# Tracked sidewalk delivery robot

## Who needs it, and why
Small operators who bring meals and groceries to doors in towns and on campuses. Broken slabs stop small wheeled couriers, and people distrust a box whose intentions they can't read. Depot staff service it with hand tools.

## What it must do
- Carry 10 kg in a closed bay of at least 24 litres. The bay's floor is heated to 70 °C and lies at least 300 mm above the ground.
- Travel at 5 km/h or more.
- Run 1.5 hours on one pack at 250 W on average. Operators' chargers are 36 V. One person changes the pack within two minutes, with no tool but a key.
- Climb and park on 10° ramps, laden. Cross 30 mm slab edges, with 80 mm free under the belly. Kerbs are crossed at their ramps.
- Keep both tracks gripping where the ground's slope differs by 15° from left to right.
- Stop within 1 m on the level, laden, also when power fails.
- Show people where it looks. Its view turns 50° to each side and 25° up and down, and stays level on a 10° cross slope.
- Open its door by itself, with at most 80 N on fingers at the bay's opening. A key opens it without power.

## Limits
- 650 mm wide, 650 mm long with the door shut, 1,000 mm high in any pose
- 60 kg without load
- −20 to 40 °C, rain and road spray, IP44

## Business
- 60 a year
- Works cost up to 15,000 euros; all tooling together up to 40,000 euros
- We have machining, sheet-metal, welding, plastics and assembly shops. Regular suppliers cast, forge, mould, extrude, print, coat, and make rubber goods and electronics.

**Design reasoning**

## What the pavement asks

Laden, the robot weighs 50 + 10 = 60 kg, or 589 N. A 10° ramp pulls with 102 N. Turning on the spot is harder. With 432 mm of track on the ground and a friction of 0.8, the scrubbing moment is 0.8 × 589 × 0.432 / 4 = 51 N·m. Over 442 mm between tracks that is 115 N each, or 8.7 N·m at the sprocket's 75.8 mm pitch radius. This sizes the drives.

## Where things go

| Choice | Taken | Rejected, and why |
|---|---|---|
| Bay | Above the belts, floor at 337 mm | Between the tracks: only 328 mm is free between the belts, and the floor would lie below 300 mm |
| Drive | Hub motor in a raised front sprocket | Gearmotors in the body: their torque must cross the track's pivot; a hub motor needs only a cable there |
| Ground contact | Pivoting tracks, linked | Fixed tracks: a 15° difference leaves a 116 mm gap at one end of a track (432 × tan 15°) |
| View | Head on three crossing axes | Fixed cameras: people can't see where they look |
| Door | Hinged at its foot | Hinged at one side: its lower part would sweep into the belts, which stand 42 mm ahead of it |
| Shell | Vacuum-formed | Injection moulds for a dozen large skins would use up the tooling budget |

The high bay costs stability. I estimate the laden centre of mass 315 mm up and 192 mm behind the front roller, so the robot tips forward at 0.61 g.

## Tracks that follow the ground

A 14-tooth sprocket moves the 34 mm pitch belt 476 mm a turn. At 3.5 turns a second that is 6 km/h. Each hub motor gives 11 N·m, 28 at peak.

That peak would crush an aluminium plate at the axle's flats: 3 × 28,000 / (2 × 3.32² × 10) = 380 MPa over both plates. So a wear-steel arm at each end takes the torque to a screw 40 mm away.

Four rollers carry each belt. Where a slab's edge pushes it up between them, acetal rails 2 mm above the lug tips catch it. The rear axle has 25 mm of travel, to fit and tension the belt.

Each track rocks on two 6004 bearings. Levers, links and one cross shaft make the tracks rock in opposite senses, so the body keeps their mean angle. Rubber stops end this at 10° each way.

## A head that can be pushed

| Axis | Needs | Gets |
|---|---|---|
| Track drive | 8.7 N·m | 11 N·m rated |
| Pan | 0.9 N·m to reach 98°/s in 0.1 s, with the head as a 2.5 kg plate 360 mm square | 5.8 N·m: a 4 N·m actuator through 46:30 gears, less losses |
| Tilt, roll | 1.2 N·m, if a 2.5 kg head is 50 mm out of balance | 4 N·m each |
| Door | Open, 72 N: 2 kg, 216 mm ahead of the hinge, on a 59 mm arm. Shut, about 90 N: 1.25 m of seal at 20 N/m, 320 mm above the hinge, on a 90 mm arm | 130 N rated |

Tilt and roll cross in one milled gimbal. An actuator drives one leg of each fork, and a 608 bearing carries the other.

The belts' ribs strike at 1.67 / 0.034 = 49 Hz. A 12 mm beam across the neck deck carries the pan housing out to the frame's walls. I estimate 64 Hz for the head's first mode, still to be tested.

A 200 N push level with the head's axes loads the upper pan bearing with 200 × 141 / 14 = 2.0 kN, near its static rating of about 2.6 kN. At the head's top, some 80 mm higher, the same push gives 3.2 kN. So the low neck stays open: its bearings must be larger or further apart.

## Hot food, cold frame, safe fingers

The bay is 1.5 mm sheet with a 120 W mat under its floor and foam round it. It slides out on acetal rails, which keep its heat from the frame. The actuator peaks at 150 N on a 90 mm arm. Just under the mouth, at the frame's edge 196 mm above the hinge, that is 69 N. It can be driven back by hand, so without power a key that draws the latch's bolt by a wire is enough. A metal floor at 70 °C can burn a resting hand within seconds; it needs a guard, which isn't in the model yet.

## Sixty a year

| Pieces | Material | Process, and what it asks |
|---|---|---|
| Outer skins | ASA | Vacuum forming: draft, round edges, bonded bosses |
| Visor; board hood | PC; PC V0 | Vacuum forming |
| Chassis, torso frame, bay, door carrier, track plates | Aluminium 5052-H32 | Laser and brake: flat blanks, pressed-in nuts |
| Gimbal, fork legs; pivot and pan housings | Aluminium 6061-T6 | Milled; turned |
| Cross shaft, pivot axles; levers, links | Steel C45 | Turned; laser-cut |
| Torque arms | Wear steel | Laser-cut |
| Sprockets, slide rails; rollers | Acetal | Milled; turned |
| Camera bar, cap saddle; panel ribs | PETG; ASA | Printed: one flat side |
| Neck gaiter | Coated fabric | Heat-set pleats |
| Gaskets, insulation | Rubber, foam | Cut from sheet |

Bought: hub motors, belts, neck actuators, bearings, door actuator, latch, battery, computer, cameras, face display and controllers.

## Wires across moving joints

Each track's cable passes through its hollow pivot axle. Head cables climb beside the battery and go through the pan spindle's 16 mm bore. A steel pin stops the pan at 65°, so a hand can't wring them. The stop button cuts the brake coils by wire, so the spring brakes close whatever the controllers do.

## Building and servicing

Each track is built on its inner plate and pushed into its mount. Levers and links follow through the open top of the chassis. Then come torso frame, neck deck, head, side panels, bay, door and backpack. The rear hull goes on last and comes off with the tracks in place, to reach the fuses. The pack stands on two rubber cones beside a blind-mating connector, under a lid with two key locks.

## Check against the brief

| Target | Verdict |
|---|---|
| 10 kg, 24 litres, floor at 300 mm | Met: 27 litres, 337 mm; the floor sags about 3 mm under a spread load, 5 mm with all of it along the middle |
| Floor at 70 °C | To be tested; 6 mm of foam is thin for frost, so the heat loss at −20 °C must first be worked out against the mat's 120 W |
| 5 km/h | Met: 6 km/h |
| 1.5 h at 250 W, 36 V | Met on paper: 375 of 504 Wh; to be tested in the cold, where the pack must still give 75 % or be replaced by a larger one |
| Pack change | To be timed |
| 10° ramps | Met: 102 N against 290 N of rated drive and 198 N of brakes |
| 30 mm edges | To be tested; rollers' centres are 49 mm up |
| Kerbs, crossed at their ramps | Missed: beside the ramp, a kerb of about 100 mm can topple it |
| 80 mm clearance | Met: 92 mm under the screw heads |
| 15° slope difference | Met: 20° |
| Stop within 1 m | Met if the brakes close within 0.34 s: 0.42 m, plus 0.58 m at 1.67 m/s; their supplier must confirm that time |
| View | Met one axis at a time: 60° to each side, 30° up and down, 30° of roll. Missed together: at 50° aside and 25° down the chin would sink to about 614 mm, below the shoulder deck's rim at 619 mm. The neck must rise or the rim drop. Where they add up, the controller must keep the head off the shoulders; to be tested |
| Door | Met: 69 N at the opening; key release |
| Size | Met: 582 wide, 599 long with the tensioner right out and the tracks rocked; no point of the head is over 230 mm from its axes, so under 970 high |
| 60 kg | Met at the design mass of 50 kg; adding up the pieces gives up to 54, so the first one is weighed |
| −20 to 40 °C, IP44 | To be tested |
| Cost, tooling | Not costed; formed skins, laser-cut sheet and bought drives serve both, but quotes for pieces and moulds must settle it |

Trade-offs, and the kerb, which stays open:
- There is no anti-tip roller. The robot tips forward at about 31°, so it stops itself at 15° of pitch and refuses steps over 35 mm. At a kerb that stop comes too late, with the centre of mass already past the edge, and a drop of about 100 mm (192 × sin 31°) topples it. Before release it needs drop sensors, fixed to the body, that close the brakes in time to stop it short of the edge. The model still lacks them. Three things have to be worked out. Their places must give a view past the door and the belts, and behind the robot too if it is to back up near kerbs. Their reach ahead of the front rollers must be 0.42 m on the level and 0.87 m down a 10° ramp, plus the way it rolls while the brakes close. And they must tell a kerb from a ramp: 0.87 m past the head of a 10° ramp the ground already lies 153 mm lower (0.87 m × tan 10°), so a limit on depth alone would stop it at ramps it has to take.
- Down a 10° ramp, stopping takes 0.87 m before the brakes' delay.
- A 100 N pull bends a side panel's lip by an estimated 5 to 13 mm.

design.py (build123d, millimetres) builds the pieces and their assembly, and ends with product, the parts list, where each made piece names the folder of its shop programs. Its other words: bodies: what moves as one, the first standing still; joins: how the copies of a body hold; joints: a tree, each at 0 in the pose drawn; stops: copies that meet at the end of a range; loops: pins that close a linkage; couples: gears, screws, belts and cables; rolls: how it runs on the floor; cables: drawn only; order: each copy with the way it comes from, and how far; show: about six seconds of the product at work; along: threaded on before the wire is fixed; slings: cloth or cord fast to two bodies; carries: the load of its use; yearly: how many are made in a year; spec: the ratings, loads, sizes and flows of such a product; drives: what moves each axis; tools: tool points with their payload. Part 1 of 5:

FILE: design.py
"""A tracked sidewalk delivery robot. It faces -y, its left is +x, and the neck pans about the z axis."""
import math

from build123d import *


SIDES = {"Left": 1, "Right": -1}
X, Y, Z = Vector(1, 0, 0), Vector(0, 1, 0), Vector(0, 0, 1)

# ---- Standard parts
PITCH = {3: 0.5, 4: 0.7, 5: 0.8, 6: 1.0, 8: 1.25}
CLEAR = {3: 3.4, 4: 4.5, 5: 5.5, 6: 6.6}
CLINCH = {4: (5.4, 7.9, 2), 5: (6.4, 8.7, 2)}  # hole, body, height
STANDOFF = {3: 4.2, 4: 7.1, 5: 7.1, 6: 8.7}
BEARINGS = {"6001": (12, 17.1, 28, 8), "6004": (20, 27, 42, 12), "6805": (25, 28.8, 37, 7), "608": (8, 12.5, 22, 7)}  # bore, inner ring, outside, width
PIN_D, LINK_PIN_D, PIN_L = 8, 10, 10  # shoulder screws: of door and neck, of the levelling links
SHOULDER = {8: (6, 11, 13, 5.5), 10: (8, 13, 16, 7)}  # ISO 7379: thread, its length, the head's diameter and height
BUSH_D, LINK_BUSH_D, DOOR_BUSH_L, LINK_BUSH_L = PIN_D + 2, LINK_PIN_D + 2, 7.5, 9.5  # flanged bushes on those screws
KEY_W, KEY_SEAT, KEY_WAY = 6, 3.5, 2.8  # DIN 6885 on a 20 mm shaft
LEAD = 0.5  # lead-in chamfers
PRESS, ACETAL_PRESS = 0.02, 0.09  # seats are so much under size, in metal and in acetal
HINGE_WASHER, HEAD_WASHER, MOTOR_WASHER = 1.6, 1, 2.5  # ISO 7089, M6, M5 and M12
INSERT = (6, 8)  # heat-set, M5: hole and length

# ---- Track units; places are (y, z)
TRACK_X, BELT_W = 221, 114
BELT_T, RIB_H, RIB_W = 6, 3, (8, 4)
BELT_PITCH, BELT_LUGS, SPROCKET_TEETH = 34, 41, 14
LUG_H, LUG_ROW, LUG_W = 8, 25, (16, 11)
DRIVE = (-188, 205)
SPROCKET_R, SPROCKET_T = BELT_PITCH * SPROCKET_TEETH / math.tau - BELT_T / 2, 12
MOTOR_D, MOTOR_W, MOTOR_PILOT, MOTOR_PCD, MOTOR_AXLE, MOTOR_FLATS = 118, 68, 70, 96, 12, 10
SPROCKET_SCREWS = 12
TORQUE_ARM = (40, 13, 7, 5)  # length, end radii and thickness
ROLLER_D, ROLLER_W, ROLLER_AXLE = 80, 62, 12
ROLLER_Z = ROLLER_D / 2 + BELT_T + RIB_H
ROLLERS = [(-182 + 144 * k, ROLLER_Z) for k in range(4)]
PLATE_T, PLATE_GAP, PLATE_R = 5, 100, (50, 26)  # radii at the motor and at the idlers
INNER_X, OUTER_X = TRACK_X - PLATE_GAP / 2 - PLATE_T, TRACK_X + PLATE_GAP / 2 + PLATE_T
SLEEVE_D, SLEEVE_BORE, SLEEVE_L, AXLE_THREAD = 16, ROLLER_AXLE + 0.2, (PLATE_GAP - ROLLER_W) / 2 - 0.1, 14
TENSION_Y, TENSION_BAR, TENSION_SCREWS, JACK_X, JACK_L = ROLLERS[3][0] - 66, (15, 40), 26, 40, 90
TENSION_SLOT = (-15, 10)  # run in, the rear roller leaves 31 mm of slack to fit the belt; run out, it takes up 17 mm
SLIDE_T, SLIDE_Y, SLIDE_Z = 15, (-180, 240), (RIB_H + BELT_T + LUG_H + 2, 28, 43)  # the slide rails' soles, backs and ears
SLIDE_SCREWS = [(-158 + 94 * k, 36) for k in range(5)]
SPANNER_WINDOW = (36, 36, 6)  # to the jack screws and their nuts
PLATE_WINDOWS = [[(-142, 88), (-110, 42), (-78, 88)], [(44, 90), (72, 44), (100, 90)], [(84, 128), (84, 100), (146, 100)]]  # triangles in the inner plate
WINDOW_R = 5
CONTROLLER, CONTROLLER_AT, CONTROLLER_SCREWS = (84, 44, 30), (26, 118), (68, 28)
LEAD_HOLE, MOTOR_LEAD_HOLE_D, LEAD_HOLE_D = (-136, 112), 14, 12
COVER_H, COVER_WALL, COVER_GAP, COVER_R = 15, 2.4, 0.2, (45, 22)
COVER_BORDER = (14, 12)  # width and height of the border round its raised field
COVER_BOSSES = [(-165, 106), (-35, 152), (34, 60), (152, 76)]
MOTOR_ENDS, MOTOR_PLAIN = (-PLATE_GAP / 2 - 25, PLATE_GAP / 2 + 16.5), PLATE_GAP / 2 + 9  # of its axle, which is plain under the torque arms
MOTOR_LEAD_END = MOTOR_ENDS[0] - 7

# ---- Track pivots and levelling linkage
PIVOT, ROCK = (-80, 143), 10
MOUNT_D, MOUNT_L, MOUNT_PILOT, MOUNT_PCD, MOUNT_THREAD = 70, 48, (46, 4.5), 58, 14
AXLE_D, AXLE_BORE, AXLE_FLANGE, AXLE_PILOT, AXLE_PCD = 20, 10, (68, 8), (30, 4), 50
SPACER, SPACER_COLLAR = (25, AXLE_D + 0.5), (36.4, 8)  # the collar centres the bearing spacer in the mount
LEVER_L, LEVER_T, LEVER_R, LEVER_X = 45, 15, (17, 12), 81.5
AXLE_END, AXLE_NUT = 74, (32, 6)  # KM4 lock nut
LINK_T, LINK_W = 8, 24
BUFFER, BUFFER_POST = (20, 5), 15  # a thin pad, so that the rock ends before a belt reaches the door
SHAFT_D, SHAFT_BUSH, SHAFT_BUSH_PCD = 25, (26, 52, 4), 42

# ---- Chassis and frame
SHEET, THIN_SHEET = 3, 2.5
CHASSIS_T, CHASSIS_X, CHASSIS_Y, CHASSIS_Z = 5, 109, (-174, 182), (108, 321)  # the shut door leaves a finger gap of 27 mm to its front edges
CHASSIS_IN, CHASSIS_BEND = CHASSIS_X - CHASSIS_T, 1.5 * CHASSIS_T
SHAFT = (PIVOT[0] + LEVER_L, CHASSIS_Z[1] - CHASSIS_T - BUFFER_POST - BUFFER[1] - LEVER_R[1] - LEVER_L * math.sin(math.radians(ROCK)))
SHAFT_HALF = CHASSIS_X + SHAFT_BUSH[2]  # each journal runs through the wall, on the whole length of its bush
WINDOW, WINDOW_Y, CHASSIS_LIP = (132, 250), -5, 70
FRAME_SCREWS = [(s * 84, y) for s in (1, -1) for y in (-160, 70, 160)]
BUFFERS = [(s * (CHASSIS_IN - CHASSIS_BEND - BUFFER[0] / 2), SHAFT[0] + s * LEVER_L) for s in (1, -1)]
TRAY_Y, TRAY_Z, TRAY_SCREWS = (-36, 180), (100, 128), [(y, 118) for y in (-14, 80, 160)]
TUB_SCREWS = [(s * x, y) for s in (1, -1) for x, y in ((60, -14), (70, 162))]
HULL_DRAINS = [(s * 30, TRAY_Y[1] + 2) for s in (1, -1)]
HULL_POSTS = {"Front hull": {16: (-140, 178), 20: (-62, 243)}, "Lower hull": {16: (170, 178), 20: (170, 243)}}  # by their lengths, for the screws in the hull's sides
HULL_SEAM, HULL_DROP = (-43, -42), 54  # the hull is parted behind the track mounts: its rear drops so far and draws off
FLANGE = 26
FRONT_WEB, FRONT_Z, FRONT_SCREWS = CHASSIS_Y[0] + FLANGE, (112, 306), [(CHASSIS_Y[0] + 10, z) for z in (128, 290)]
REAR_Z, REAR_SCREWS = (134, 284), [(CHASSIS_Y[1] - FLANGE + 10, z) for z in (150, 268)]
SPLASH_X, SPLASH_GAP = 94, 0.5  # the front bulkhead's web goes on so wide to the hull's floor and the frame, and ends so far from them
TOW_BAR, TOW_AT, TOW_TAB = (15, 25), (193.5, 236), 32  # between two tabs of the chassis
TOW_EYE, TOW_SHANK, TOW_SPACER = (20, 6, 36), 25, 11  # DIN 580 M8: the collar's diameter and height, and the ring's outside
FRAME_X, FRAME_FRONT, BACK_Y, FRAME_TOP = 182, -100, 208, 566
FLOOR_Z, NECK_DECK_Z = CHASSIS_Z[1] + SHEET, 573
NECK_DECK_SCREWS = [(y, NECK_DECK_Z - 18) for y in (-80, 40, 160)]
BACK_SCREWS = [(BACK_Y - 15, z) for z in (350, 445, 540)]
SIDE_Y, SIDE_BOSS_Z = {"front": -10, "rear": 100}, 360  # a boss and a rib hold each side panel at two places
SIDE_BOSSES = [(y, SIDE_BOSS_Z) for y in SIDE_Y.values()]
SIDE_RIB_W, SIDE_RIB_Z, SIDE_RIB_SCREWS, SIDE_RIB_LAND = 16, (440, 540), (455, 528), 30  # the foot, on the frame
SIDE_RIB_EDGE, SIDE_RIB_TIP = [(188, 544, 3), (190.5, 574, 30), (184.5, 600, 30)], {"front": (172, 617), "rear": (168, 629)}  # above it, clear of neck deck and shoulder deck
SIDE_SCREWS = SIDE_BOSSES + [(y, z) for y in SIDE_Y.values() for z in SIDE_RIB_SCREWS]
DECK_BOSSES = [(s * x, y) for s in (1, -1) for x, y in ((50, -112), (80, 72))]
INSIDE_X = CHASSIS_IN - 0.1  # what goes between the chassis's sides
MOUNT_Z = (CHASSIS_X - MOUNT_PILOT[1], CHASSIS_X + MOUNT_L)
KEY_Z, KEY_L = LEVER_X + LEVER_T / 2, 14

# ---- Electrics
POWER_BOARD, POWER_AT, POWER_SCREWS, BOARD_T, BOARD_LIFT = (150, 100), (0, 82), (140, 90), 2, 8
PLUGS = {"supply": (-56, 40), "switches": (-12, 40), "neck": (22, 40), "computer": (52, 40),
         "heater": (-66, 2), "control": (-56, -42), "latch": (-38, -42), "door": (-16, -42), "light": (44, -42)}  # on the power board
PLUG_H, FACE_PLUG = 9, (0, 27)
HOOD, HOOD_R, HOOD_DRAFT, HOOD_WALL = (160, 112, 34), (8, 4), 3, 2.5  # the room in the board's hood; the radii of its corners and of its edges
HOOD_FLANGE, HOOD_SEAL, HOOD_SEAL_W = (194, 147, 8), (4, 3), 15  # the gasket free, and squeezed down to the standoffs
HOOD_SCREWS = [(a * x, b * y) for x, y in ((91, 35), (45, 67.5)) for a in (1, -1) for b in (1, -1)]
HOOD_LEADS = {"supply": 5, "key": 6, "stop": 6, "neck": 5, "computer": 5, "heater": 5, "control": 5, "latch": 3, "door": 5, "light": 3}  # diameters; each has a grommet over its plug
OUTLETS = {**PLUGS, **{name: (PLUGS["switches"][0] + s * 9, PLUGS["switches"][1]) for name, s in (("key", -1), ("stop", 1))}}
HOOD_VENT, HOOD_VENT_AT = (16, 6), (62, 0)  # the membrane and its hole
GAP_PAD, GAP_PAD_AT = (44, 36, 5.5), (6, 14)  # leads the converters' heat into the tray
COMPUTER, COMPUTER_Z, COMPUTER_SCREWS = (140, 90, 50), 232, (156, 70)
CONTACTOR_AT, CONTACTOR_EARS, CONTACTOR_D = (0, -14), 54, 38
FUSE_BOX, FUSE_Z, FUSE_EARS, FUSE_LID = (130, 30, 32), 160, 146, 10  # in the rear bulkhead, with its lid to the rear
CHOPPER, CHOPPER_AT, CHOPPER_SCREWS = (68, 60, 22), (106, 230), (54, 46)  # on the right chassis side, which cools it
SPEAKER_AT, SPEAKER_EARS = (54, 262), 62
LIGHT_Z, LIGHT_EARS = 121, 110
BATTERY, BATTERY_Z = (170, 52, 236), 338
CRADLE_X, CRADLE_FOOT, CRADLE_Z, SHELF_Z, SHELF_X = 89, 116, (344, 560), 334, 78
CRADLE_SCREWS = [(s * 105, z) for s in (1, -1) for z in (360, 540)]
LOCK, LOCK_FLATS, LOCK_FLANGE, LOCK_NUT, LOCK_STUD = (16, 20), 14, (20, 3), (20, 3), (6, 10)  # of the battery's screw locks: diameters and lengths
LOCK_TAB, LOCK_PLUG = 32, 11  # the width of the cradle's tabs; the diameter that the key turns
PACK_CONE, PACK_CONE_GRIP, PACK_CONE_X = (20, 12, 18), 0.2, 60  # rubber cones on the shelf wedge into the battery's feet
DOCK_Y, DOCK_EARS, HARNESS_Z, HARNESS_HOLE, HARNESS_HOLE_D = 245, 56, 308, (140, 586), 20
HARNESS_NOTCH, HARNESS_SEAL_Y, ANTENNA_Y = (150, 24), 211.5, 165
HARNESS = {"antenna": (-58, 4), "left camera": (-51, 3), "right camera": (-45, 3), "key": (-37, 6), "main": (0, 10), "release": (38, 4), "brake": (47, 6), "stop": (56, 6), "neck": (65, 5)}  # x and diameter in the notch
PANEL_X, PANEL_Z, PANEL_HOLE, SOCKET_AT = 114, (552, 500, 448), 22.5, (0, 272)  # IEC 60947 22 mm mounting
PANEL = {"Stop button": (PANEL_X, PANEL_Z[0]), "Key switch": (-PANEL_X, PANEL_Z[0]), "Brake release": (PANEL_X, PANEL_Z[1]), "Charge socket": (-PANEL_X, PANEL_Z[1]),
         "Door release": (PANEL_X, PANEL_Z[2])}  # on the backpack
LIGHT_LEAD = (-80, 142)
CONTACTOR_STUDS, CONTACTOR_H = [(9, 0), (-9, 0)], 62

# ---- Cargo bay and door
BAY_X, BAY_BACK, BAY_Z, BAY_T, FOAM = 168, 198, (336, 559), 1.5, 6
MOUTH_X, SEAL, SEAL_GRIP, HEATER = 87, (8, 6), (4, 5), (260, 330, 1.5)  # the seal free and squeezed; its clip's wall and depth
RAIL, RAIL_X, RAIL_Y, RAIL_SCREWS, THUMB_Y = (133, 176), 141, (-95, 185), (-30, 120), (-80, 170)  # from x to x; one rail is the other turned round
RAIL_LIP = (BAY_X + 1, BAY_Z[0] + 8)  # guides the bay's side
HINGE, DOOR_SWING = (-195, 125), 60
CARRIER_X, CARRIER_Z, CARRIER_FLANGE = CHASSIS_X + 1.7 - PIN_L - HINGE_WASHER, (110, 465), 22
LID_POSTS, LID_POST_L = [(s * 60, z) for s in (1, -1) for z in (360, 445)], 25
DOOR_PIN_Z, FOOT_PIN, CLEVIS_PIN = 215, (24, 198), 6  # of the door actuator
BEAM_DEPTH, BEAM_H, BEAM_SCREW, TONGUE = 18, 25, 8, (6, 18, 8)  # the tongue's thickness, and its length on each side of the pin
BEAM_PAIR = 13  # two screws at each end keep a beam from turning
ROD_D, ROD_START, OVERTRAVEL, FORK_L = 18, 62, 4, 24  # of the door actuator, which the seal stops before its own end
LATCH, LATCH_AT, LATCH_SCREWS, LATCH_LEAD = (54, 28, 30), (-60, 281), 40, 14  # on the front bulkhead
BOLT, BOLT_Z, BOLT_TRAVEL = 10, 18.5, 7  # its bolt's side, and height over the bulkhead
STRIKER_AT, STRIKER_HEAD, STRIKER_L, STRIKER_POST = (-21, LATCH_AT[1]), (20, 6), 55, 16  # screwed in or out to set the seal's squeeze
BAY_H = BAY_Z[1] - BAY_Z[0]
FOAMS = {"Side foam": (BAY_BACK - FRAME_FRONT - 6, BAY_Z[1] - RAIL_LIP[1] - 4), "Back foam": (2 * BAY_X - 8, BAY_H - 4), "Floor foam": HEATER[:2]}
HEATER_Y, THERMOSTAT_D, LEAD_NOTCH = 30, 18, (16, 40)  # the thermostat sits at the mat's hottest place, its middle

# ---- Neck
NECK_Z, NOD = 736, 13
SERVO_D, SERVO_L, SERVO_PCD, HORN_D, HORN_H, HORN_PCD = 52, 38, 36, 26, 2, 18
HORN_PILOT = (8, 3)
GEAR_MODULE, GEAR_TEETH, PINION_TEETH, GEAR_BACKLASH = 1.5, 46, 30, 0.1
PAN_SERVO_Y = -GEAR_MODULE * (GEAR_TEETH + PINION_TEETH) / 2
NECK_BEAM, NECK_BEAM_SLOT = (352, 84, 12), 16  # across the neck deck; the head's cables come in by its slot
NECK_BEAM_SCREWS = [(a * x, b * 34) for x in (60, 112, 166) for a in (1, -1) for b in (1, -1)]
PAN_D, PAN_H, PAN_PCD, PAN_SPREAD, PAN_THREAD, PAN_Z = 56, 27, 47, 21, 11, NECK_DECK_Z + NECK_BEAM[2]
GEAR_Z, GEAR_W, SPINDLE_BORE, SPINDLE_HUB, SPINDLE_PCD = PAN_Z + PAN_H + 1, 6, 16, (44, 3), 34
SPINDLE_PILOT, CIRCLIP = (20, 2.5), (23.9, 1.2, 34)  # DIN 471 for 25 mm: groove, thickness, outside
TABLE_D, TABLE_T, TABLE_Z = 185.9, 3, GEAR_Z + GEAR_W + SPINDLE_HUB[1]
LEG_W, LEG_T, LEG_SCREWS, LEG_THREAD = 32, 8, 20, 10
CROSS_X, CROSS_Y, CROSS_H, CROSS_WALL, CROSS_SIDE = (-32, 18), (-39, 39), 36, 8, 12
IDLER_GAP = 2.5
PAN_STOP, STOP_PIN, STOP_PIN_AT = 65, (5, 16), (0, PAN_PCD / 2)  # ends the pan each way, so that a hand can't wring the head's cables
STOP_PIN_SEAT, STOP_GROOVE = 12, (5.5, 4)  # the pin's depth in the housing; width and depth of its groove under the gear
DOWEL, PAN_DOWEL_L, SERVO_DOWEL = (3, 8), 20, 18  # one in the pan housing and one in its actuator set the gears' centres
TILT_LEGS = (CROSS_X[0] - IDLER_GAP, CROSS_X[0] + CROSS_SIDE + SERVO_L + HORN_H)  # inner faces of the idler and the drive leg
ROLL_LEGS = (CROSS_Y[0] - IDLER_GAP, CROSS_Y[1] + SERVO_L + HORN_H)
GAITER_D, GAITER_WALL, GAITER_Z, GAITER_CUFF, NECK_HOLE = 190, 2, (605, 708), 152, 168
GAITER_FOLDS, GAITER_PLEAT = (633, 647), (25, 3)  # depth and width of its pleats
SERVO_PLUG = (0, -SERVO_D / 2 - 4, 14)
PAN_DOWELS = [(0, -PAN_PCD / 2), (0, PAN_SERVO_Y + SERVO_DOWEL)]
PAN_BEARINGS = (PAN_H - PAN_SPREAD, PAN_H - BEARINGS["6805"][3])  # their undersides, above the neck beam
SPINDLE_END = PAN_Z + PAN_BEARINGS[0] - 3.5 - GEAR_Z

# ---- Head; y and z count from the middle of its rim
RIM_DROP, RIM_SHIFT = 12, -3
TRAY_DEPTH, VISOR_TOP, GASKET_T = 36, 73, 1.5
VISOR_SEAL = (6, 4.2)  # free and squeezed
HEAD_PLATE_Z, HEAD_PLATE_X, HEAD_PLATE_Y = 52, 104, (-77, 98)
HEAD_POSTS, POST_D, POST_BORE = [(s * 95, y) for s in (1, -1) for y in (-50, 50)], 12, 6
CAMERA_LEAD, CAMERA_LEAD_D = (28, 4), 8
FACE_BOARD, FACE_Z, FACE_LIFT = (200, 54), 36, 10
DISPLAY_T, DISPLAY_BOSS, PIXELS, PIXEL = 5, 7, (88, 24), 2  # the LED matrix in front of the face board
FACE_SCREWS = [(s * 93, z) for s in (1, -1) for z in (18, 39)]
CAMERA_X, CAMERA_Z, CAMERA_BAR, BEZEL, CAMERA_D, CAMERA_SEAT = 31, -20, (182, 31, 8.5), (40, 27), 16, 1.5
CAMERA_PANE = (110, 1.5)  # width and thickness of the glass before both lenses
CHIN_Y, CHIN_DRAFT, SQUEEZED = -174, 3, 0.8 * GASKET_T
FACE_MASK, MASK_T = [(132, -14, 8), (158, 12, 8), (122, 50, 12), (98, 66, 10)], 1.5
CAMERA_L, CAMERA_FLATS, CAMERA_NUT, CAMERA_PLATE = 34, 14, (20, 3), (90, 22)
GUTTER_HOLES, GUTTER_HOLE_D = [(s * 60, y) for s in (1, -1) for y in (-188.4, 171.4)], 2.5  # drain the tray outside the visor's gasket
TILT_FEET = [(x, s * LEG_SCREWS / 2) for x in (TILT_LEGS[0] - LEG_T / 2, TILT_LEGS[1] + LEG_T / 2) for s in (1, -1)]
ROLL_FEET = [(s * LEG_SCREWS / 2, y - RIM_SHIFT) for y in (ROLL_LEGS[0] - LEG_T / 2, ROLL_LEGS[1] + LEG_T / 2) for s in (1, -1)]
LEG_L = {"Tilt": NECK_Z - TABLE_Z - TABLE_T, "Roll": HEAD_PLATE_Z - RIM_DROP}

# ---- Formed skins. A row is (level, blend, corners); a corner is (x, y or z, blend) on the +x half.
WALL, DOOR_WALL, SIDE_WALL, VISOR_WALL, HEAD_WALL = 3, 3.5, 2.8, 2.6, 2.5  # as the sheets thin in forming
SKIN_HOLE, COLLAR_HOLE = 6.5, 9  # round M5 screws, with room for the plastic to grow
WASHER, COLLAR_PAD, COLLAR_SPACER = (2, 1.6), (2, 1.5), 8  # rubber and sponge washers on those screws, free and squeezed
GLUE, SADDLE_GLUE, RIB_GLUE, GAITER_SQUEEZE = 0.1, 0.18, 0.35, 0.3  # bond lines behind the formed skins
DOOR_TAPE, DOOR_TAPE_X = (40, 340, 1), 66
DOOR_Y, DOOR_EDGE = -228, -87
DOOR_ROWS = [
    (80, 0, [(40, DOOR_Y, 20), (101, DOOR_Y, 7), (207, -120, 24), (218, -60, 4)]),
    (520, 48, [(40, DOOR_Y, 20), (101, DOOR_Y, 7), (207, -120, 24), (218, -60, 4)]),
    (590, 30, [(40, -224, 20), (101, -221, 7), (180, -138, 34), (207, -60, 4)]),
    (634, 0, [(40, -199, 20), (101, -192, 7), (125, -163, 16), (168, -60, 4)]),
]
DOOR_OUTLINE = [(106, 97, 20), (113, 290, 18), (230, 335, 0), (230, 626, 0), (110, 613, 300)]
SIDE_X = 221
SIDE_ROWS = [
    (-84, 0, [(SIDE_X - 5, 300, 4), (SIDE_X - 5, 520, 48), (198, 588, 32), (152, 636, 4)]),
    (-48, 22, [(SIDE_X, 300, 4), (SIDE_X, 520, 48), (203, 592, 32), (156, 641, 4)]),
    (138, 22, [(SIDE_X, 300, 4), (SIDE_X, 530, 58), (200, 604, 32), (154, 661, 4)]),
    (178, 0, [(SIDE_X - 7, 300, 4), (SIDE_X - 7, 530, 58), (194, 602, 32), (149, 658, 4)]),
]
SIDE_OUTLINE = [(-75, 326, 8), (170, 326, 10), (163, 646, 20), (40, 634, 600), (-69, 620, 8)]
DECK_FLOOR, DECK_RIM, DECK_BACK, DECK_HOLE = 598, (624, 0.11), 160, 168
UPSTAND = (93, 9, 619, 2.5)  # round the neck, inside the gaiter's hem: radius at the foot, draft, level and the wall at its lip
DRAINS, DRAIN_D, DRAIN_Z, HOSE = [(s * 100, y) for s in (1, -1) for y in (-50, 50)], 10, 586, (11, 8, 10, 88)  # the hose's diameters, and its ends from the drain
DECK_ROWS = [
    (562, 0, [(98, -210, 8), (184, -118, 26), (190, -50, 30), (190, 170, 20), (120, 215, 20)]),
    ((596, 0.05), 10, [(96, -206, 8), (170, -122, 26), (182, -50, 30), (182, 165, 20), (118, 205, 20)]),
    (DECK_RIM, 7, [(90, -193, 10), (140, -130, 30), (160, -50, 36), (157, 150, 26), (110, 176, 20)]),
    (DECK_RIM, 7, [(82, -178, 14), (126, -122, 28), (144, -48, 36), (141, 128, 40), (92, 152, 24)]),
    (DECK_FLOOR, 12, [(66, -158, 18), (104, -112, 24), (120, -44, 32), (118, 92, 30), (70, 116, 24)]),
    (DECK_FLOOR, 0, [(52, -132, 14), (84, -96, 18), (98, -38, 26), (96, 76, 22), (56, 96, 18)]),
]
COLLAR_Y = (162, BACK_Y + SHEET + COLLAR_PAD[1] + WALL)
COLLAR_ROWS = [
    (150, 0, [(204, 288, 8), (204, 580, 36), (159, 644, 18)]),
    (185, 3, [(202, 290, 8), (202, 579, 36), (158, 642, 18)]),
    (193, 3, [(199, 292, 8), (199, 578.5, 36), (156, 638.5, 18)]),
    (COLLAR_Y[1], 8, [(198, 294, 8), (198, 578, 36), (155, 637, 18)]),
    (COLLAR_Y[1], 0, [(186, 306, 6), (186, 574, 30), (149, 625, 14)]),
]
COLLAR_SEAL, COLLAR_SEAL_T = ([(197, 576, 0), (187, 596, 40), (157, 642, 24)], [(166, 576, 0), (160, 600, 20), (138, 628, 10)]), 3  # between collar and deck: outer and inner edge
PACK_Y, PACK_SPLIT, PACK_SQUEEZE = (218.5, 279), (578, 584), 0.9  # its seals give so much at the collar and at the lid
PACK_ROWS = [
    (208, 0, [(170, 268, 26), (170, 570, 34), (134, 634, 22)]),
    (PACK_Y[1], 10, [(148, 296, 26), (148, 568, 30), (124, 624, 18)]),
    (PACK_Y[1], 0, [(135, 310, 16), (135, 565, 24), (115, 614, 10)]),
]
PACK_SCREWS, PACK_LOCKS = [(s * 65, z) for s in (1, -1) for z in (370, 535)], [(s * 60, 599) for s in (1, -1)]
LID_PULL, LID_PULL_Y, LID_PULL_RIM = (56, 16, 9), 243, (2.5, 1)  # a flush pull in the lid's top: its slot and depth; its rim's width and height
TUB_Y, TUB_Z = -160, (TRAY_Z[0] - WALL, 320)
TUB_ROWS = [
    (TUB_Z[0], 0, [(96, -176, 4), (96, 182, 18)]),
    (TUB_Z[0], 17, [(117, -197, 8), (117, 203, 32)]),
    (200, 40, [(125, -203, 8), (125, 209, 34)]),
    (282, 16, [(129.5, -208, 8), (129.5, 214, 34)]),
    (304, 9, [(150, -210, 8), (150, 215.5, 40)]),
    (332, 0, [(153, -212, 8), (153, 217, 40)]),
]
CAP_EDGE, CAP_RAKE = 20, 0.23
CAP_ROWS = [
    ((-101, CAP_RAKE), 0, [(196, -9, 14), (165, 31, 12), (97, 89, 10), (45, 92, 22)]),
    ((-90, CAP_RAKE), 7, [(204, -9, 14), (170, 38.5, 12), (103, 98, 10), (45, 101, 22)]),
    ((31, CAP_RAKE), 56, [(204, -14, 14), (168, 31.5, 12), (103, 88, 10), (45, 91, 22)]),
    ((140, CAP_RAKE), 14, [(190, -13, 14), (156, 27, 12), (101, 69, 10), (45, 72, 22)]),
    ((189, -0.06), 0, [(172, -38, 14), (141, 4, 12), (95, 49, 10), (45, 54, 22)]),
]
CAP_OUTLINE = [(100, -73, 60), (180, -90, 12), (178, 30, 500), (166, 134, 30), (104, 172, 60)]
CAP_SADDLE = (150, 100, 14)
VISOR_ROWS = [
    (-6, 0, [(109, -188, 11), (172, -107, 44), (173, 40, 60), (156, 134, 30), (98, 171, 27)]),
    (13, 5, [(108, -187, 11), (171, -107, 44), (171, 40, 60), (154, 133, 30), (97, 170, 27)]),
    (54, 9, [(104, -148, 9), (130, -98, 24), (128, 36, 40), (116, 106, 22), (84, 142, 18)]),
    (VISOR_TOP, 9, [(100, -86, 9), (110, -62, 11), (108, 30, 24), (104, 72, 10), (76, 86, 12)]),
    (VISOR_TOP, 0, [(90, -70, 5), (97, -58, 6), (96, 28, 18), (93, 63, 7), (68, 72, 10)]),
]
GASKET_OUTLINE, GASKET_W = [(109, -188, 30), (172, -107, 120), (172.5, 40, 600), (155.5, 134, 66), (98, 171, 88)], 8
TRAY_LIP = 11
HEAD_TRAY_ROWS = [
    (-TRAY_DEPTH, 0, [(90, -165, 6), (95, -112, 16), (98, 40, 30), (92, 94, 18), (57, 114, 18)]),
    (-TRAY_DEPTH, 9, [(99, CHIN_Y, 10), (103, -112, 20), (107, 40, 36), (100, 100, 22), (60, 122, 22)]),
    (-20, 5, [(100, CHIN_Y - 0.84, 10), (158, -104, 34), (158, 40, 50), (143, 124, 28), (91, 157, 26)]),
    (-HEAD_WALL, 2, [(101, CHIN_Y - 1.76, 10), (160, -105, 34), (160, 40, 50), (145, 125, 28), (92, 159, 26)]),
    (-HEAD_WALL, 4, [(111, -193, 12), (177, -109, 46), (177.5, 40, 60), (160.5, 137, 32), (100, 176, 28)]),
    (24, 0, [(112, -194, 12), (178, -110, 46), (178.5, 40, 60), (161.5, 138, 32), (101, 177, 28)]),
]

# ---- What follows from these
BOSSES = {  # diameter and length of the bosses, tapped M5, that are bonded behind the skins or carry the buffers
    "Side boss": (20, SIDE_X - SIDE_WALL - GLUE - FRAME_X),
    "Deck boss": (20, DECK_FLOOR - WALL - NECK_DECK_Z),
    "Cover boss": (20, COVER_GAP + COVER_H - COVER_WALL - GLUE),
    "Buffer post": (BUFFER[0], BUFFER_POST),
    "Visor boss": (POST_D, VISOR_TOP - VISOR_WALL - GLUE / 2 - HEAD_PLATE_Z - SHEET),
}
BATTERY_Y = COLLAR_Y[1] + 1
CARRIER_Y = DOOR_Y + DOOR_WALL + DOOR_TAPE[2]
MOUTH_Y = CARRIER_Y + LID_POST_L + BAY_T + SEAL[1]
DOOR_PIN = (CARRIER_Y + SHEET + BEAM_DEPTH + TONGUE[1], DOOR_PIN_Z)
BEAM_X = {"Door beam": CARRIER_X - SHEET - 0.1, "Foot beam": INSIDE_X}
DOOR_BEAM_SCREWS = [(DOOR_PIN[0] - TONGUE[1] - BEAM_SCREW, DOOR_PIN_Z + s * BEAM_PAIR / 2) for s in (1, -1)]
FOOT_BEAM_SCREWS = [(FOOT_PIN[0] + TONGUE[1] + BEAM_SCREW, FOOT_PIN[1] + s * BEAM_PAIR / 2) for s in (1, -1)]
LATCH_Y = FRONT_WEB - THIN_SHEET
STRIKER_Y = LATCH_Y - BOLT_Z + BOLT / 2 + 0.2  # the face of its head
TORQUE_SCREW = (DRIVE[0], DRIVE[1] - TORQUE_ARM[0])
DOOR_PIN_OPEN = Vector(HINGE) + (Vector(DOOR_PIN) - Vector(HINGE)).rotate(Axis.Z, DOOR_SWING)
ACTUATOR_L = math.dist(DOOR_PIN, FOOT_PIN)
STROKE = (DOOR_PIN_OPEN - Vector(FOOT_PIN)).length - ACTUATOR_L
LINK_L = math.hypot(LEVER_L, SHAFT[1] - PIVOT[1])
CRADLE_Y = PACK_Y[1] - WALL - GLUE
HOOD_Z = TRAY_Z[0] + SHEET + HOOD_SEAL[1]
HOOD_TOP = HOOD_Z + HOOD[2] + HOOD_WALL
LOCK_SEAT = LOCK[1] - WALL - GLUE - THIN_SHEET + 0.6  # in the battery's lug, where the barrel stays clear of the floor
TOW_SCREWS = [(TOW_AT[0], TOW_AT[1] + s * BEAM_PAIR / 2) for s in (1, -1)]
LID_TOP = [Vector(0, level, corners[-1][1]) for level, _, corners in PACK_ROWS[:2]]
LID_SLOPE = (LID_TOP[1] - LID_TOP[0]) / (LID_TOP[1] - LID_TOP[0]).Y
PULL = Plane(LID_TOP[0] + LID_SLOPE * (LID_PULL_Y - LID_TOP[0].Y), X, X.cross(LID_SLOPE)).location
HEAD = Pos(0, 0, NECK_Z) * Rot(NOD, 0, 0)
RIM = HEAD * Pos(0, RIM_SHIFT, -RIM_DROP)
GAITER_TOP = (RIM * Pos(0, 0, -TRAY_DEPTH)).position
CHIN = Pos(0, CHIN_Y, -TRAY_DEPTH) * Rot(CHIN_DRAFT, 0, 0) * Pos(0, 0, TRAY_DEPTH + CAMERA_Z)  # middle of the chin's face, from the rim


# ---------------------------------------------------------------- sketches and features
def along(point, way, x_dir=None):
    """The place at point whose z points along way; its y points up where it can."""
    way = Vector(way)
    return Plane(Vector(point), x_dir or (Z.cross(way) if abs(way.Z) < 0.99 else X), way).location


def ring(pcd, count, start=0):
    return [(pcd / 2 * math.cos(a), pcd / 2 * math.sin(a)) for a in (math.radians(start + 360 * k / count) for k in range(count))]


def grid(size, centre=(0, 0)):
    return [(centre[0] + a * size[0] / 2, centre[1] + b * size[1] / 2) for a in (1, -1) for b in (1, -1)]


def mirrored(corners):
    return [*corners, *((-c[0], *c[1:]) for c in reversed(corners))]


def outline(corners):
    """A polygon of corners (x, y, radius)."""
    with BuildSketch() as sketch:
        with BuildLine():
            Polyline(*(c[:2] for c in corners), close=True)
        make_face()
        for x, y, radius in corners:
            if radius:
                fillet(sketch.vertices().sort_by_distance((x, y, 0))[0], radius)
    return facing_up(sketch.face())


def slot_face(length, width):
    with BuildSketch() as sketch:
        SlotOverall(length, width)
    return sketch.face()


def flatted(diameter, flats, play=0):
    """A round barrel with a flat above and below."""
    with BuildSketch() as sketch:
        Circle(diameter / 2 + play)
        Rectangle(diameter + 1, flats + play, mode=Mode.INTERSECT)
    return sketch.sketch


def facing_up(face):
    return face if face.normal_at().Z > 0 else -face


def tangent_angles(circles):
    """For circles (centre, radius) in anticlockwise order: the outward direction of the run from each to the next."""
    return [math.atan2(b[1] - a[1], b[0] - a[0]) - math.acos((r - s) / math.dist(a, b)) for (a, r), (b, s) in zip(circles, circles[1:] + circles[:1])]


def wrapped(circles):
    """The face inside a band drawn tight round the circles."""
    angles = tangent_angles(circles)
    on = lambda k, a: Vector(circles[k][0]) + Vector(math.cos(a), math.sin(a)) * circles[k][1]
    with BuildSketch() as sketch:
        with BuildLine():
            for k, angle in enumerate(angles):
                before = angles[k - 1]
                ThreePointArc(on(k, before), on(k, before + (angle - before) % math.tau / 2), on(k, angle))
                Line(on(k, angle), on((k + 1) % len(circles), angle))
        make_face()
    return facing_up(sketch.face())


def bent(points, thickness, radius=None):
    """The section of sheet bent along points, lying to their left; the inside radius is one thickness unless given."""
    points, radius = [Vector(p) for p in points], radius or thickness
    lefts = [Z.cross(b - a).normalized() for a, b in zip(points, points[1:])]
    near, far = [], []
    for point, a, b in zip(points, [lefts[0], *lefts], [*lefts, lefts[-1]]):
        turn, moved = a.cross(b).Z, point + (a + b) * (thickness / (1 + a.dot(b)))
        radii = (0, 0) if abs(turn) < 1e-6 else (radius + thickness, radius) if turn > 0 else (radius, radius + thickness)
        near.append((point.X, point.Y, radii[0]))
        far.append((moved.X, moved.Y, radii[1]))
    return outline(near + far[::-1])


def prism(face, plane, start, end, mode=Mode.ADD):
    """Extrudes a face drawn in (y, z) for "x", (x, z) for "y" or (x, y) for "z" from start to end along that axis."""
    base, way = {"x": (Plane.YZ, X), "y": (Plane.XZ, Y), "z": (Plane.XY, Z)}[plane]
    extrude(Pos(way * start) * (base * face), end - start, dir=way, mode=mode)


def bore(points, way, diameter, depth):
    """Holes that enter at points, against way."""
    with Locations(*(along(p, way) for p in points)):
        Cylinder(diameter / 2, depth, align=(Align.CENTER, Align.CENTER, Align.MAX), mode=Mode.SUBTRACT)


def both_walls(places, x, diameter, depth):
    """Holes at (y, z) in the two walls whose outer faces lie at plus and minus x."""
    for side in SIDES.values():
        bore([(side * x, *p) for p in places], side * X, diameter, depth)


def tap_drill_depth(size, depth):
    return depth + 3 * PITCH[size]


def tapped(points, way, size, depth):
    """Blind threads, with the tap drill's run-out and point."""
    core, deep = size - PITCH[size], tap_drill_depth(size, depth)
    bore(points, way, size, depth)
    bore(points, way, core, deep)
    with Locations(*(along(Vector(p) - Vector(way) * deep, -Vector(way)) for p in points)):
        Cone(core / 2, 0, core / 2 / math.tan(math.radians(59)), align=(Align.CENTER, Align.CENTER, Align.MIN), mode=Mode.SUBTRACT)


def disc(diameter, start, end, mode=Mode.ADD):
    with Locations((0, 0, (start + end) / 2)):
        Cylinder(diameter / 2, abs(end - start), mode=mode)


def block(xs, ys, zs, mode=Mode.ADD):
    with Locations((sum(xs) / 2, sum(ys) / 2, sum(zs) / 2)):
        Box(*(abs(b - a) for a, b in (xs, ys, zs)), mode=mode)


def lead_in(part, *rims, size=LEAD):
    """Chamfers the round edges (diameter, z) about the z axis."""
    chamfer([e for e in part.edges().filter_by(GeomType.CIRCLE) for d, z in rims if abs(e.radius - d / 2) < 1e-3 and (e.arc_center - Z * z).length < 1e-3], size)


def blended(points, blends, closed):
    """Spans of three control points along a polygon: a straight for each side, a blend for each corner. Points are tuples of any length."""
    count, mix = len(points), lambda a, b, f: tuple(u + (v - u) * f for u, v in zip(a, b))
    out = []
    for k in range(count if closed else count - 1):
        a, b = points[k], points[(k + 1) % count]
        start, end = mix(a, b, blends[k][1]), mix(b, a, blends[(k + 1) % count][0])
        out += [start, mix(start, end, 0.5), end, b]
    return out if closed else out[:-1]


def skin(rows, wall=0, axis="z"):
    """A solid lofted through rows along the z or y axis, blended at every corner and row; with wall, the room inside it.
    A level may be (height, rise along y)."""
    def place(level, u, v):
        level = level[0] + level[1] * v if isinstance(level, tuple) else level
        return (u, v, level) if axis == "z" else (u, level, v)

    loops = [sum(((*place(level, u, v), blend) for u, v, blend in mirrored(corners)), ()) for level, _, corners in rows]
    steps = [math.dist(a, b) / math.sqrt(len(a) / 4) for a, b in zip(loops, loops[1:])]
    share = lambda k, step: min(rows[k][1] / steps[step], 0.8 if step in (0, len(steps) - 1) else 0.47) if 0 <= step < len(steps) else 0
    net = []
    for loop in blended(loops, [(share(k, k - 1), share(k, k)) for k in range(len(rows))], False):
        corners, blends = [loop[k:k + 3] for k in range(0, len(loop), 4)], loop[3::4]
        shares = [[min(blends[k] / math.dist(c, corners[(k + j) % len(corners)]), 0.47) for j in (-1, 1)] for k, c in enumerate(corners)]
        net.append([Vector(p) for p in blended(corners, shares, True)])
    if wall:
        net = inset(net, wall)
    spans = range(0, len(net[0]), 2)
    patch = lambda row, j: [row[(j + k) % len(row)] for k in range(3)]
    faces = [Face.make_bezier_surface([patch(row, j) for row in net[i:i + 3]]) for i in range(0, len(net) - 1, 2) for j in spans]
    ends = [Face(Wire([Edge.make_bezier(*patch(row, j)) for j in spans])) for row in (net[0], net[-1])]
    return Solid(Shell(faces + ends)).fix()


def inset(net, wall):
    """The control net moved inward by wall; its first and last loop stay flat."""
    def shift(i, j):
        here = net[i][j]
        rounds = (here - net[i][j - 1], net[i][(j + 1) % len(net[i])] - here)
        ways = [(net[k][j] - here) * (k - i) for k in (i - 1, i + 1) if 0 <= k < len(net)]
        normals = [a.cross(b).normalized() for a in rounds for b in ways]
        mean = sum(normals, Vector()).normalized()
        move = mean * (wall * len(normals) / sum(mean.dot(n) for n in normals))
        square = (net[i][len(net[i]) // 3] - net[i][0]).cross(net[i][2 * len(net[i]) // 3] - net[i][0]).normalized()
        if len(ways) == 1 and abs(ways[0].dot(square)) > 1e-6:
            move -= ways[0] * (move.dot(square) / ways[0].dot(square))
        return move

    moves = [[shift(i, j) for j in range(len(row))] for i, row in enumerate(net)]
    widest = max(((p.X, m.X) for row, shifts in zip(net, moves) for p, m in zip(row, shifts)))
    return [[p - m * math.copysign(1, widest[1]) for p, m in zip(row, shifts)] for row, shifts in zip(net, moves)]


# ---------------------------------------------------------------- formed skins
def make_door_panel():
    with BuildPart() as part:
        add(skin(DOOR_ROWS))
        prism(outline(mirrored(DOOR_OUTLINE)), "y", DOOR_Y - 10, DOOR_EDGE, Mode.INTERSECT)
        add(skin(DOOR_ROWS, DOOR_WALL), mode=Mode.SUBTRACT)
    return part.part


def make_side_panel(side=1):
    with BuildPart() as part:
        add(skin(SIDE_ROWS, axis="y"))
        prism(outline(SIDE_OUTLINE), "x", 100, SIDE_X + 10, Mode.INTERSECT)
        add(skin(SIDE_ROWS, SIDE_WALL, "y"), mode=Mode.SUBTRACT)
        if side < 0:
            mirror(about=Plane.YZ, mode=Mode.REPLACE)
    return part.part


def make_side_rib(side, where):
    """Bonded to the panel up to its lip, which bears a hand's pull; two screws hold its foot to the frame."""
    y, (low, top), tip = SIDE_Y[where], SIDE_RIB_Z, SIDE_RIB_TIP[where]
    ys = (y - SIDE_RIB_W / 2, y + SIDE_RIB_W / 2)
    section = outline([(FRAME_X, top, 0), (FRAME_X, low, 0), (SIDE_X, low, 0), (SIDE_X, tip[1], 0), (*tip, 1), *SIDE_RIB_EDGE[::-1]])
    with BuildPart() as part:
        prism(section, "y", *ys)
        add(skin(SIDE_ROWS, SIDE_WALL + RIB_GLUE, "y"), mode=Mode.INTERSECT)
        block((FRAME_X, SIDE_X - SIDE_WALL - SADDLE_GLUE), ys, (low, low + SIDE_RIB_LAND))  # sets the bond line, which takes up the play of the formed curve above it
        bore([(FRAME_X, y, z) for z in SIDE_RIB_SCREWS], -X, INSERT[0], INSERT[1] + 3)
        if side < 0:
            mirror(about=Plane.YZ, mode=Mode.REPLACE)
    return part.part


def deck_body(wall=0):
    """The dished deck, with an upstand round the neck 15 mm higher than its lowest rim."""
    foot, draft, level, lip = UPSTAND
    height = level - min(wall, lip) - DECK_FLOOR + 4
    with BuildPart() as part:
        add(skin(DECK_ROWS, wall))
        with Locations((0, 0, DECK_FLOOR - 4)):
            Cone(foot - wall, foot - wall - height * math.tan(math.radians(draft)), height, align=(Align.CENTER, Align.CENTER, Align.MIN))
        with Locations((0, 0, DECK_FLOOR - 4 - wall * math.sqrt(2))):
            Cone(foot + 8, foot - 8, 16, align=(Align.CENTER, Align.CENTER, Align.MIN))
    return part.part


def make_shoulder_deck():
    with BuildPart() as part:
        add(deck_body())
        block((-250, 250), (-250, DECK_BACK), (NECK_DECK_Z + 0.5, 700), Mode.INTERSECT)
        add(deck_body(WALL), mode=Mode.SUBTRACT)
        disc(DECK_HOLE, NECK_DECK_Z, 700, Mode.SUBTRACT)
        bore([(*p, DECK_FLOOR + 1) for p in DRAINS], Z, DRAIN_D, WALL + 2)
        both_walls({(y, DRAIN_Z) for _, y in DRAINS}, 190, HOSE[0] + 0.5, 20)
    return part.part


def make_collar():
    with BuildPart() as part:
        add(skin(COLLAR_ROWS, axis="y"))
        block((-250, 250), (COLLAR_Y[0], 250), (FLOOR_Z - 2, 700), Mode.INTERSECT)
        add(skin(COLLAR_ROWS, WALL, "y"), mode=Mode.SUBTRACT)
        bore([(x, COLLAR_Y[1], z) for x, z in CRADLE_SCREWS], Y, COLLAR_HOLE, WALL)
        bore([(s * HARNESS_HOLE[0], COLLAR_Y[1], HARNESS_HOLE[1]) for s in (1, -1)], Y, HARNESS_HOLE_D, WALL)
    return part.part


def make_collar_seal():
    outer, inner = COLLAR_SEAL
    section = outline(mirrored(outer) + mirrored(inner)[::-1])
    with BuildPart() as part:
        extrude(section, COLLAR_SEAL_T)
    return part.part


def make_backpack():
    with BuildPart() as part:
        add(skin(PACK_ROWS, axis="y"))
        block((-250, 250), (PACK_Y[0], 350), (200, PACK_SPLIT[0]), Mode.INTERSECT)
        add(skin(PACK_ROWS, WALL, "y"), mode=Mode.SUBTRACT)
        bore([(x, PACK_Y[1], z) for x, z in PACK_SCREWS], Y, SKIN_HOLE, WALL)
        bore([(x, PACK_Y[1], z) for x, z in PANEL.values()], Y, PANEL_HOLE, WALL)
    return part.part


def lock_section(play=0):
    return flatted(LOCK[0], LOCK_FLATS, play)


def make_backpack_lid():
    seat, slot = lock_section(0.2), slot_face(*LID_PULL[:2])
    with BuildPart() as part:
        add(skin(PACK_ROWS, axis="y"))
        block((-250, 250), (PACK_Y[0], 350), (PACK_SPLIT[1], 700), Mode.INTERSECT)
        add(skin(PACK_ROWS, WALL, "y"), mode=Mode.SUBTRACT)
        for p in PACK_LOCKS:
            prism(Pos(*p) * seat, "y", PACK_Y[1] - WALL - 1, PACK_Y[1], Mode.SUBTRACT)
        prism(Pos(0, LID_PULL_Y) * slot, "z", PULL.position.Z - 2 * WALL, PULL.position.Z + WALL, Mode.SUBTRACT)
    return part.part


def make_pack_seal(lid):
    """The edge seal of the backpack, against collar and lid, or of the lid, against the collar; a hollow section, drawn solid"""
    front, seam = COLLAR_Y[1] - PACK_SQUEEZE, PACK_SPLIT[1] + PACK_SQUEEZE
    low, top = (seam, 700) if lid else (FLOOR_Z - 2, PACK_SPLIT[0])
    corners = [(front, low), (PACK_Y[0], low), (PACK_Y[0], top), *([(front, top)] if lid else [(350, top), (350, seam), (front, seam)])]
    section = outline([(*p, 0) for p in corners])
    with BuildPart() as part:
        add(skin(PACK_ROWS, -0.5, "y"))
        prism(section, "x", -250, 250, Mode.INTERSECT)
        add(skin(PACK_ROWS, WALL, "y"), mode=Mode.SUBTRACT)
    return part.part


def mount_slot():
    """Open to the rear, so that the front hull slides on over the track mounts."""
    return Pos(PIVOT[0] + MOUNT_D / 4, PIVOT[1]) * slot_face(1.5 * MOUNT_D + 2, MOUNT_D + 2)


def hull_part(name, ys):
    add(skin(TUB_ROWS))
    block((-250, 250), ys, (0, TUB_Z[1]), Mode.INTERSECT)
    add(skin(TUB_ROWS, WALL), mode=Mode.SUBTRACT)
    both_walls(HULL_POSTS[name].values(), 140, SKIN_HOLE, 30)

def make_front_hull():
    slot = mount_slot()
    with BuildPart() as part:
        hull_part("Front hull", (TUB_Y, HULL_SEAM[0]))
        prism(slot, "x", -140, 140, Mode.SUBTRACT)
    return part.part


def make_lower_hull():
    wide, deep = HARNESS_NOTCH
    with BuildPart() as part:
        hull_part("Lower hull", (HULL_SEAM[1], 250))
        bore([(x, y, TUB_Z[0]) for x, y in TUB_SCREWS + HULL_DRAINS], -Z, SKIN_HOLE, WALL + 1)
        block((-wide / 2, wide / 2), (BACK_Y - 8, BACK_Y + 20), (TUB_Z[1] - deep, TUB_Z[1]), Mode.SUBTRACT)
        bore([(0, BACK_Y + 10, TOW_AT[1])], Y, PANEL_HOLE, 20)  # for the tow eye
    return part.part


def make_harness_seal():
    """A sponge comb in the hull's notch; the cables slip out of its slits when the hull drops"""
    wide, deep = HARNESS_NOTCH
    with BuildPart() as part:
        with BuildSketch():
            with Locations((0, TUB_Z[1] - deep)):
                Rectangle(wide, deep + 2, align=(Align.CENTER, Align.MIN))
            for x, diameter in HARNESS.values():
                with Locations((x, HARNESS_Z)):
                    Circle(diameter / 2, mode=Mode.SUBTRACT)
                    Rectangle(0.8, deep, align=(Align.CENTER, Align.MIN), mode=Mode.SUBTRACT)
        extrude(amount=FOAM)
    return part.part


def track_outline(radii):
    return wrapped([(DRIVE, radii[0]), (ROLLERS[0], radii[1]), (ROLLERS[-1], radii[1])])


def track_cover_body(wall=0, foot=0):
    """The cover's pan with its raised field on x = 0, or its room; foot carries it on below."""
    draft, (border, low) = 14, COVER_BORDER
    shrink = wall / math.cos(math.radians(draft)) - foot * math.tan(math.radians(draft))
    base = Pos(-foot, 0, 0) * (Plane.YZ * track_outline([r - shrink for r in COVER_R]))
    field = Pos(low - wall, 0, 0) * (Plane.YZ * track_outline([r - border - wall * math.tan(math.radians(45 / 2)) for r in COVER_R]))
    with BuildPart() as part:
        extrude(base, low - wall + foot, taper=draft)
        fillet(part.edges().group_by(Axis.X)[-1], 7 - wall)
        extrude(field, COVER_H - low, taper=45)
    return part.part


def make_track_cover(side=1):
    with BuildPart() as part:
        add(track_cover_body())
        add(track_cover_body(COVER_WALL, 1), mode=Mode.SUBTRACT)
        if side < 0:
            mirror(about=Plane.YZ, mode=Mode.REPLACE)
    return part.part


def make_head_cap():
    with BuildPart() as part:
        add(skin(CAP_ROWS, axis="y"))
        prism(outline(mirrored(CAP_OUTLINE)), "z", CAP_EDGE, 2 * VISOR_TOP, Mode.INTERSECT)
        add(skin(CAP_ROWS, WALL, "y"), mode=Mode.SUBTRACT)
    return part.part


def make_visor():
    with BuildPart() as part:
        add(skin(VISOR_ROWS))
        split(bisect_by=Plane.XY.offset(VISOR_SEAL[1]))
        add(skin(VISOR_ROWS, VISOR_WALL), mode=Mode.SUBTRACT)
    return part.part


def make_head_tray():
    with BuildPart() as part:
        add(skin(HEAD_TRAY_ROWS))
        split(bisect_by=Plane.XY.offset(TRAY_LIP), keep=Keep.BOTTOM)
        add(skin(HEAD_TRAY_ROWS, HEAD_WALL), mode=Mode.SUBTRACT)
        bore([(0, 0, -TRAY_DEPTH)], -Z, NECK_HOLE, HEAD_WALL)
        bore([(x, y, -TRAY_DEPTH) for x, y in HEAD_POSTS], -Z, SKIN_HOLE, HEAD_WALL)
        bore([(*p, -HEAD_WALL - 1) for p in GUTTER_HOLES], -Z, GUTTER_HOLE_D, HEAD_WALL + 2.5)
        with Locations(*(CHIN * along((s * CAMERA_X, 0, 0), Y) for s in (1, -1))):
            Cylinder(CAMERA_D / 2 + 0.5, 10, mode=Mode.SUBTRACT)
    return part.part


def belt_stations():
    """Where each rib and lug stands on the running face, turned so that y points outward. The first is on top of the sprocket."""
    circles = [(DRIVE, SPROCKET_R), (ROLLERS[0], ROLLER_D / 2), (ROLLERS[-1], ROLLER_D / 2)]
    angles, runs = tangent_angles(circles), []
    for k, (centre, radius) in enumerate(circles):
        sweep, (ahead, next_radius) = (angles[k] - angles[k - 1]) % math.tau, circles[(k + 1) % 3]
        runs.append((sweep * (radius + BELT_T / 2), centre, radius, angles[k - 1], sweep))
        runs.append((math.sqrt(math.dist(centre, ahead) ** 2 - (radius - next_radius) ** 2), centre, radius, angles[k], 0))
    length, stations = sum(run[0] for run in runs), []
    first = (math.pi / 2 - angles[-1]) % math.tau * (SPROCKET_R + BELT_T / 2)
    for lug in range(BELT_LUGS):
        s = (first + lug * length / BELT_LUGS) % length
        for run, centre, radius, angle, sweep in runs:
            if s < run:
                break
            s -= run
        stations.append(Pos(*centre) * Rot(0, 0, math.degrees(angle + sweep * s / run) - 90) * Pos(0 if sweep else -s, radius))
    return stations


def make_track_belt():
    band = lambda grow: wrapped([(DRIVE, SPROCKET_R + grow), (ROLLERS[0], ROLLER_D / 2 + grow), (ROLLERS[-1], ROLLER_D / 2 + grow)])
    rib = outline(mirrored([(RIB_W[0] / 2, BELT_T - 0.5, 0), (RIB_W[1] / 2, BELT_T + RIB_H, 0)]))
    lug = outline(mirrored([(LUG_W[0] / 2, 0.5, 0), (LUG_W[1] / 2, -LUG_H, 0)]))
    stations, outer, inner = belt_stations(), band(BELT_T), band(0)
    with BuildSketch() as tread:
        add([outer, *(s * rib for s in stations)])
        add(inner, mode=Mode.SUBTRACT)
    with BuildSketch() as lugs:
        add([s * lug for s in stations])
    with BuildPart() as part:
        prism(tread.sketch, "x", -BELT_W / 2, BELT_W / 2)
        for start in (-BELT_W / 2, BELT_W / 2 - LUG_ROW):
            prism(lugs.sketch, "x", start, start + LUG_ROW)
    return part.part


def gaiter_body(wall=0):
    """The gaiter from its hem, over two pleats, to the head's underside and the cuff inside the head; with wall, the room in it."""
    radius, (hem, cuff), (deep, wide) = GAITER_D / 2 - wall, GAITER_Z, GAITER_PLEAT
    half, lip, root = wide / 2 + wall, 3 - wall, wide / 2 - 0.1 + wall
    pleats = [corner for z in GAITER_FOLDS for corner in ((radius, z - half, lip), (radius - deep, z - half, root), (radius - deep, z + half, root), (radius, z + half, lip))]
    section = outline([(0, hem - 4 * wall, 0), (radius, hem - 4 * wall, 0), *pleats, (radius, NECK_Z, 0), (0, NECK_Z, 0)])
    with BuildPart() as part:
        revolve(Plane.XZ * section)
        split(bisect_by=Plane(RIM).offset(GAITER_SQUEEZE - TRAY_DEPTH - wall), keep=Keep.BOTTOM)
        fillet(part.faces().filter_by(GeomType.PLANE).sort_by(Axis.Z)[-1].edges(), 4 - wall)
        with Locations((0, GAITER_TOP.Y)):
            disc(GAITER_CUFF - 2 * wall, GAITER_FOLDS[1] + 8, cuff + 4 * wall)
    return part.part


def make_neck_gaiter():
    """Waterproof coated knit. Its front holds 135 mm of cloth, of which the head takes 124 when it looks right up."""
    with BuildPart() as part:
        add(gaiter_body())
        add(gaiter_body(GAITER_WALL), mode=Mode.SUBTRACT)
    return part.part


def make_camera_bar():
    """The chin's front: y = 0 lies on its gasket."""
    (width, height, depth), (pane, thick) = CAMERA_BAR, CAMERA_PANE
    with BuildPart() as part:
        prism(outline(mirrored([(width / 2 + 3, 0, 0), (width / 2 - 2, -depth, 4)])), "z", -height / 2, height / 2)
        block((-pane / 2 - 0.5, pane / 2 + 0.5), (-depth, thick - depth), (-height / 2, height / 2), Mode.SUBTRACT)
        for side in SIDES.values():
            with BuildSketch(Plane.XZ.offset(depth - thick)) as mouth:
                with Locations((side * CAMERA_X, 0)):
                    Ellipse(BEZEL[0] / 2, BEZEL[1] / 2)
            with BuildSketch(Plane.XZ.offset(CAMERA_SEAT)) as seat:
                with Locations((side * CAMERA_X, 0)):
                    Circle(13)
            loft(mode=Mode.SUBTRACT)
        bore([(s * CAMERA_X, 0, 0) for s in (1, -1)], Y, CAMERA_D + 0.4, depth)
    return part.part


def make_camera_gasket():
    width, height, _ = CAMERA_BAR
    with BuildPart() as part:
        with BuildSketch():
            RectangleRounded(width, height - 4, 3)
            with GridLocations(2 * CAMERA_X, 0, 2, 1):
                Circle(CAMERA_D / 2, mode=Mode.SUBTRACT)
        extrude(amount=GASKET_T)
    return part.part


def camera_section(play=0):
    return flatted(CAMERA_D, CAMERA_FLATS, play)


def make_camera_plate():
    """Each camera is nutted to it from both sides, so that the pair stays level and parallel whatever the chin does."""
    hole = camera_section(0.15)
    with BuildPart() as part:
        with BuildSketch():
            RectangleRounded(*CAMERA_PLATE, 5)
            with GridLocations(2 * CAMERA_X, 0, 2, 1):
                add(hole, mode=Mode.SUBTRACT)
        extrude(amount=SHEET)
    return part.part


def make_face_mask():
    """The black wall behind the eyes, which hides the neck; its y is the head's z."""
    blank = outline(mirrored(FACE_MASK))
    with BuildPart() as part:
        extrude(blank, MASK_T)
        for places, diameter in ((FACE_SCREWS, 6), (mirrored([CAMERA_LEAD]), CAMERA_LEAD_D), ([FACE_PLUG], 22)):
            bore([(*p, MASK_T) for p in places], Z, diameter, MASK_T)
    return part.part


def make_cap_saddle():
    """Fills the gap between the visor's flat top and the cap."""
    width, length, rib = CAP_SADDLE
    with BuildPart() as part:
        with BuildSketch(Plane.XY.offset(VISOR_TOP + GLUE)):
            RectangleRounded(width, length, 10)
            with GridLocations((width - rib) / 2, 0, 2, 1):
                RectangleRounded((width - 3 * rib) / 2, length - 2 * rib, 5, mode=Mode.SUBTRACT)
        extrude(amount=40)
        add(skin(CAP_ROWS, WALL + SADDLE_GLUE, "y"), mode=Mode.INTERSECT)
    return part.part


def make_visor_gasket():
    with BuildPart() as part:
        with BuildSketch():
            add(outline(mirrored(GASKET_OUTLINE)))
            offset(amount=-GASKET_W, mode=Mode.SUBTRACT)
        extrude(amount=VISOR_SEAL[0])
    return part.part


def make_boss(name):
    diameter, length = BOSSES[name]
    with BuildPart() as part:
        disc(diameter, 0, length)
        disc(5, 0, length, Mode.SUBTRACT)  # M5
        lead_in(part, (diameter, 0))
    return part.part

# ---------------------------------------------------------------- track units
def axle_hole(play):
    """The hole for the hub motor's flatted axle."""
    with BuildSketch() as sketch:
        Circle(MOTOR_AXLE / 2 + play)
        Rectangle(MOTOR_FLATS + play, MOTOR_AXLE + 1, mode=Mode.INTERSECT)
    return sketch.sketch


def track_plate():
    """What the inner and the outer plate share."""
    hole = axle_hole(0.2)
    with BuildSketch() as sketch:
        add(track_outline(PLATE_R))
        with Locations(*ROLLERS[:-1], *((TENSION_Y, ROLLER_Z + s * TENSION_SCREWS / 2) for s in (1, -1))):
            Circle(CLEAR[6] / 2, mode=Mode.SUBTRACT)
        with Locations((ROLLERS[-1][0] + sum(TENSION_SLOT) / 2, ROLLER_Z)):
            SlotCenterToCenter(TENSION_SLOT[1] - TENSION_SLOT[0], CLEAR[6], mode=Mode.SUBTRACT)
        with Locations(DRIVE):
            add(hole, mode=Mode.SUBTRACT)
        with Locations((TENSION_Y - (TENSION_BAR[0] + SPANNER_WINDOW[0] + 1) / 2, ROLLER_Z)):
            RectangleRounded(*SPANNER_WINDOW, mode=Mode.SUBTRACT)
        with Locations(*COVER_BOSSES, *SLIDE_SCREWS):
            Circle(CLEAR[5] / 2, mode=Mode.SUBTRACT)
        with Locations(TORQUE_SCREW):
            Circle(5 / 2, mode=Mode.SUBTRACT)  # M5
        with Locations((-112, 200)):
            Circle(26 / 2, mode=Mode.SUBTRACT)
    return sketch.sketch
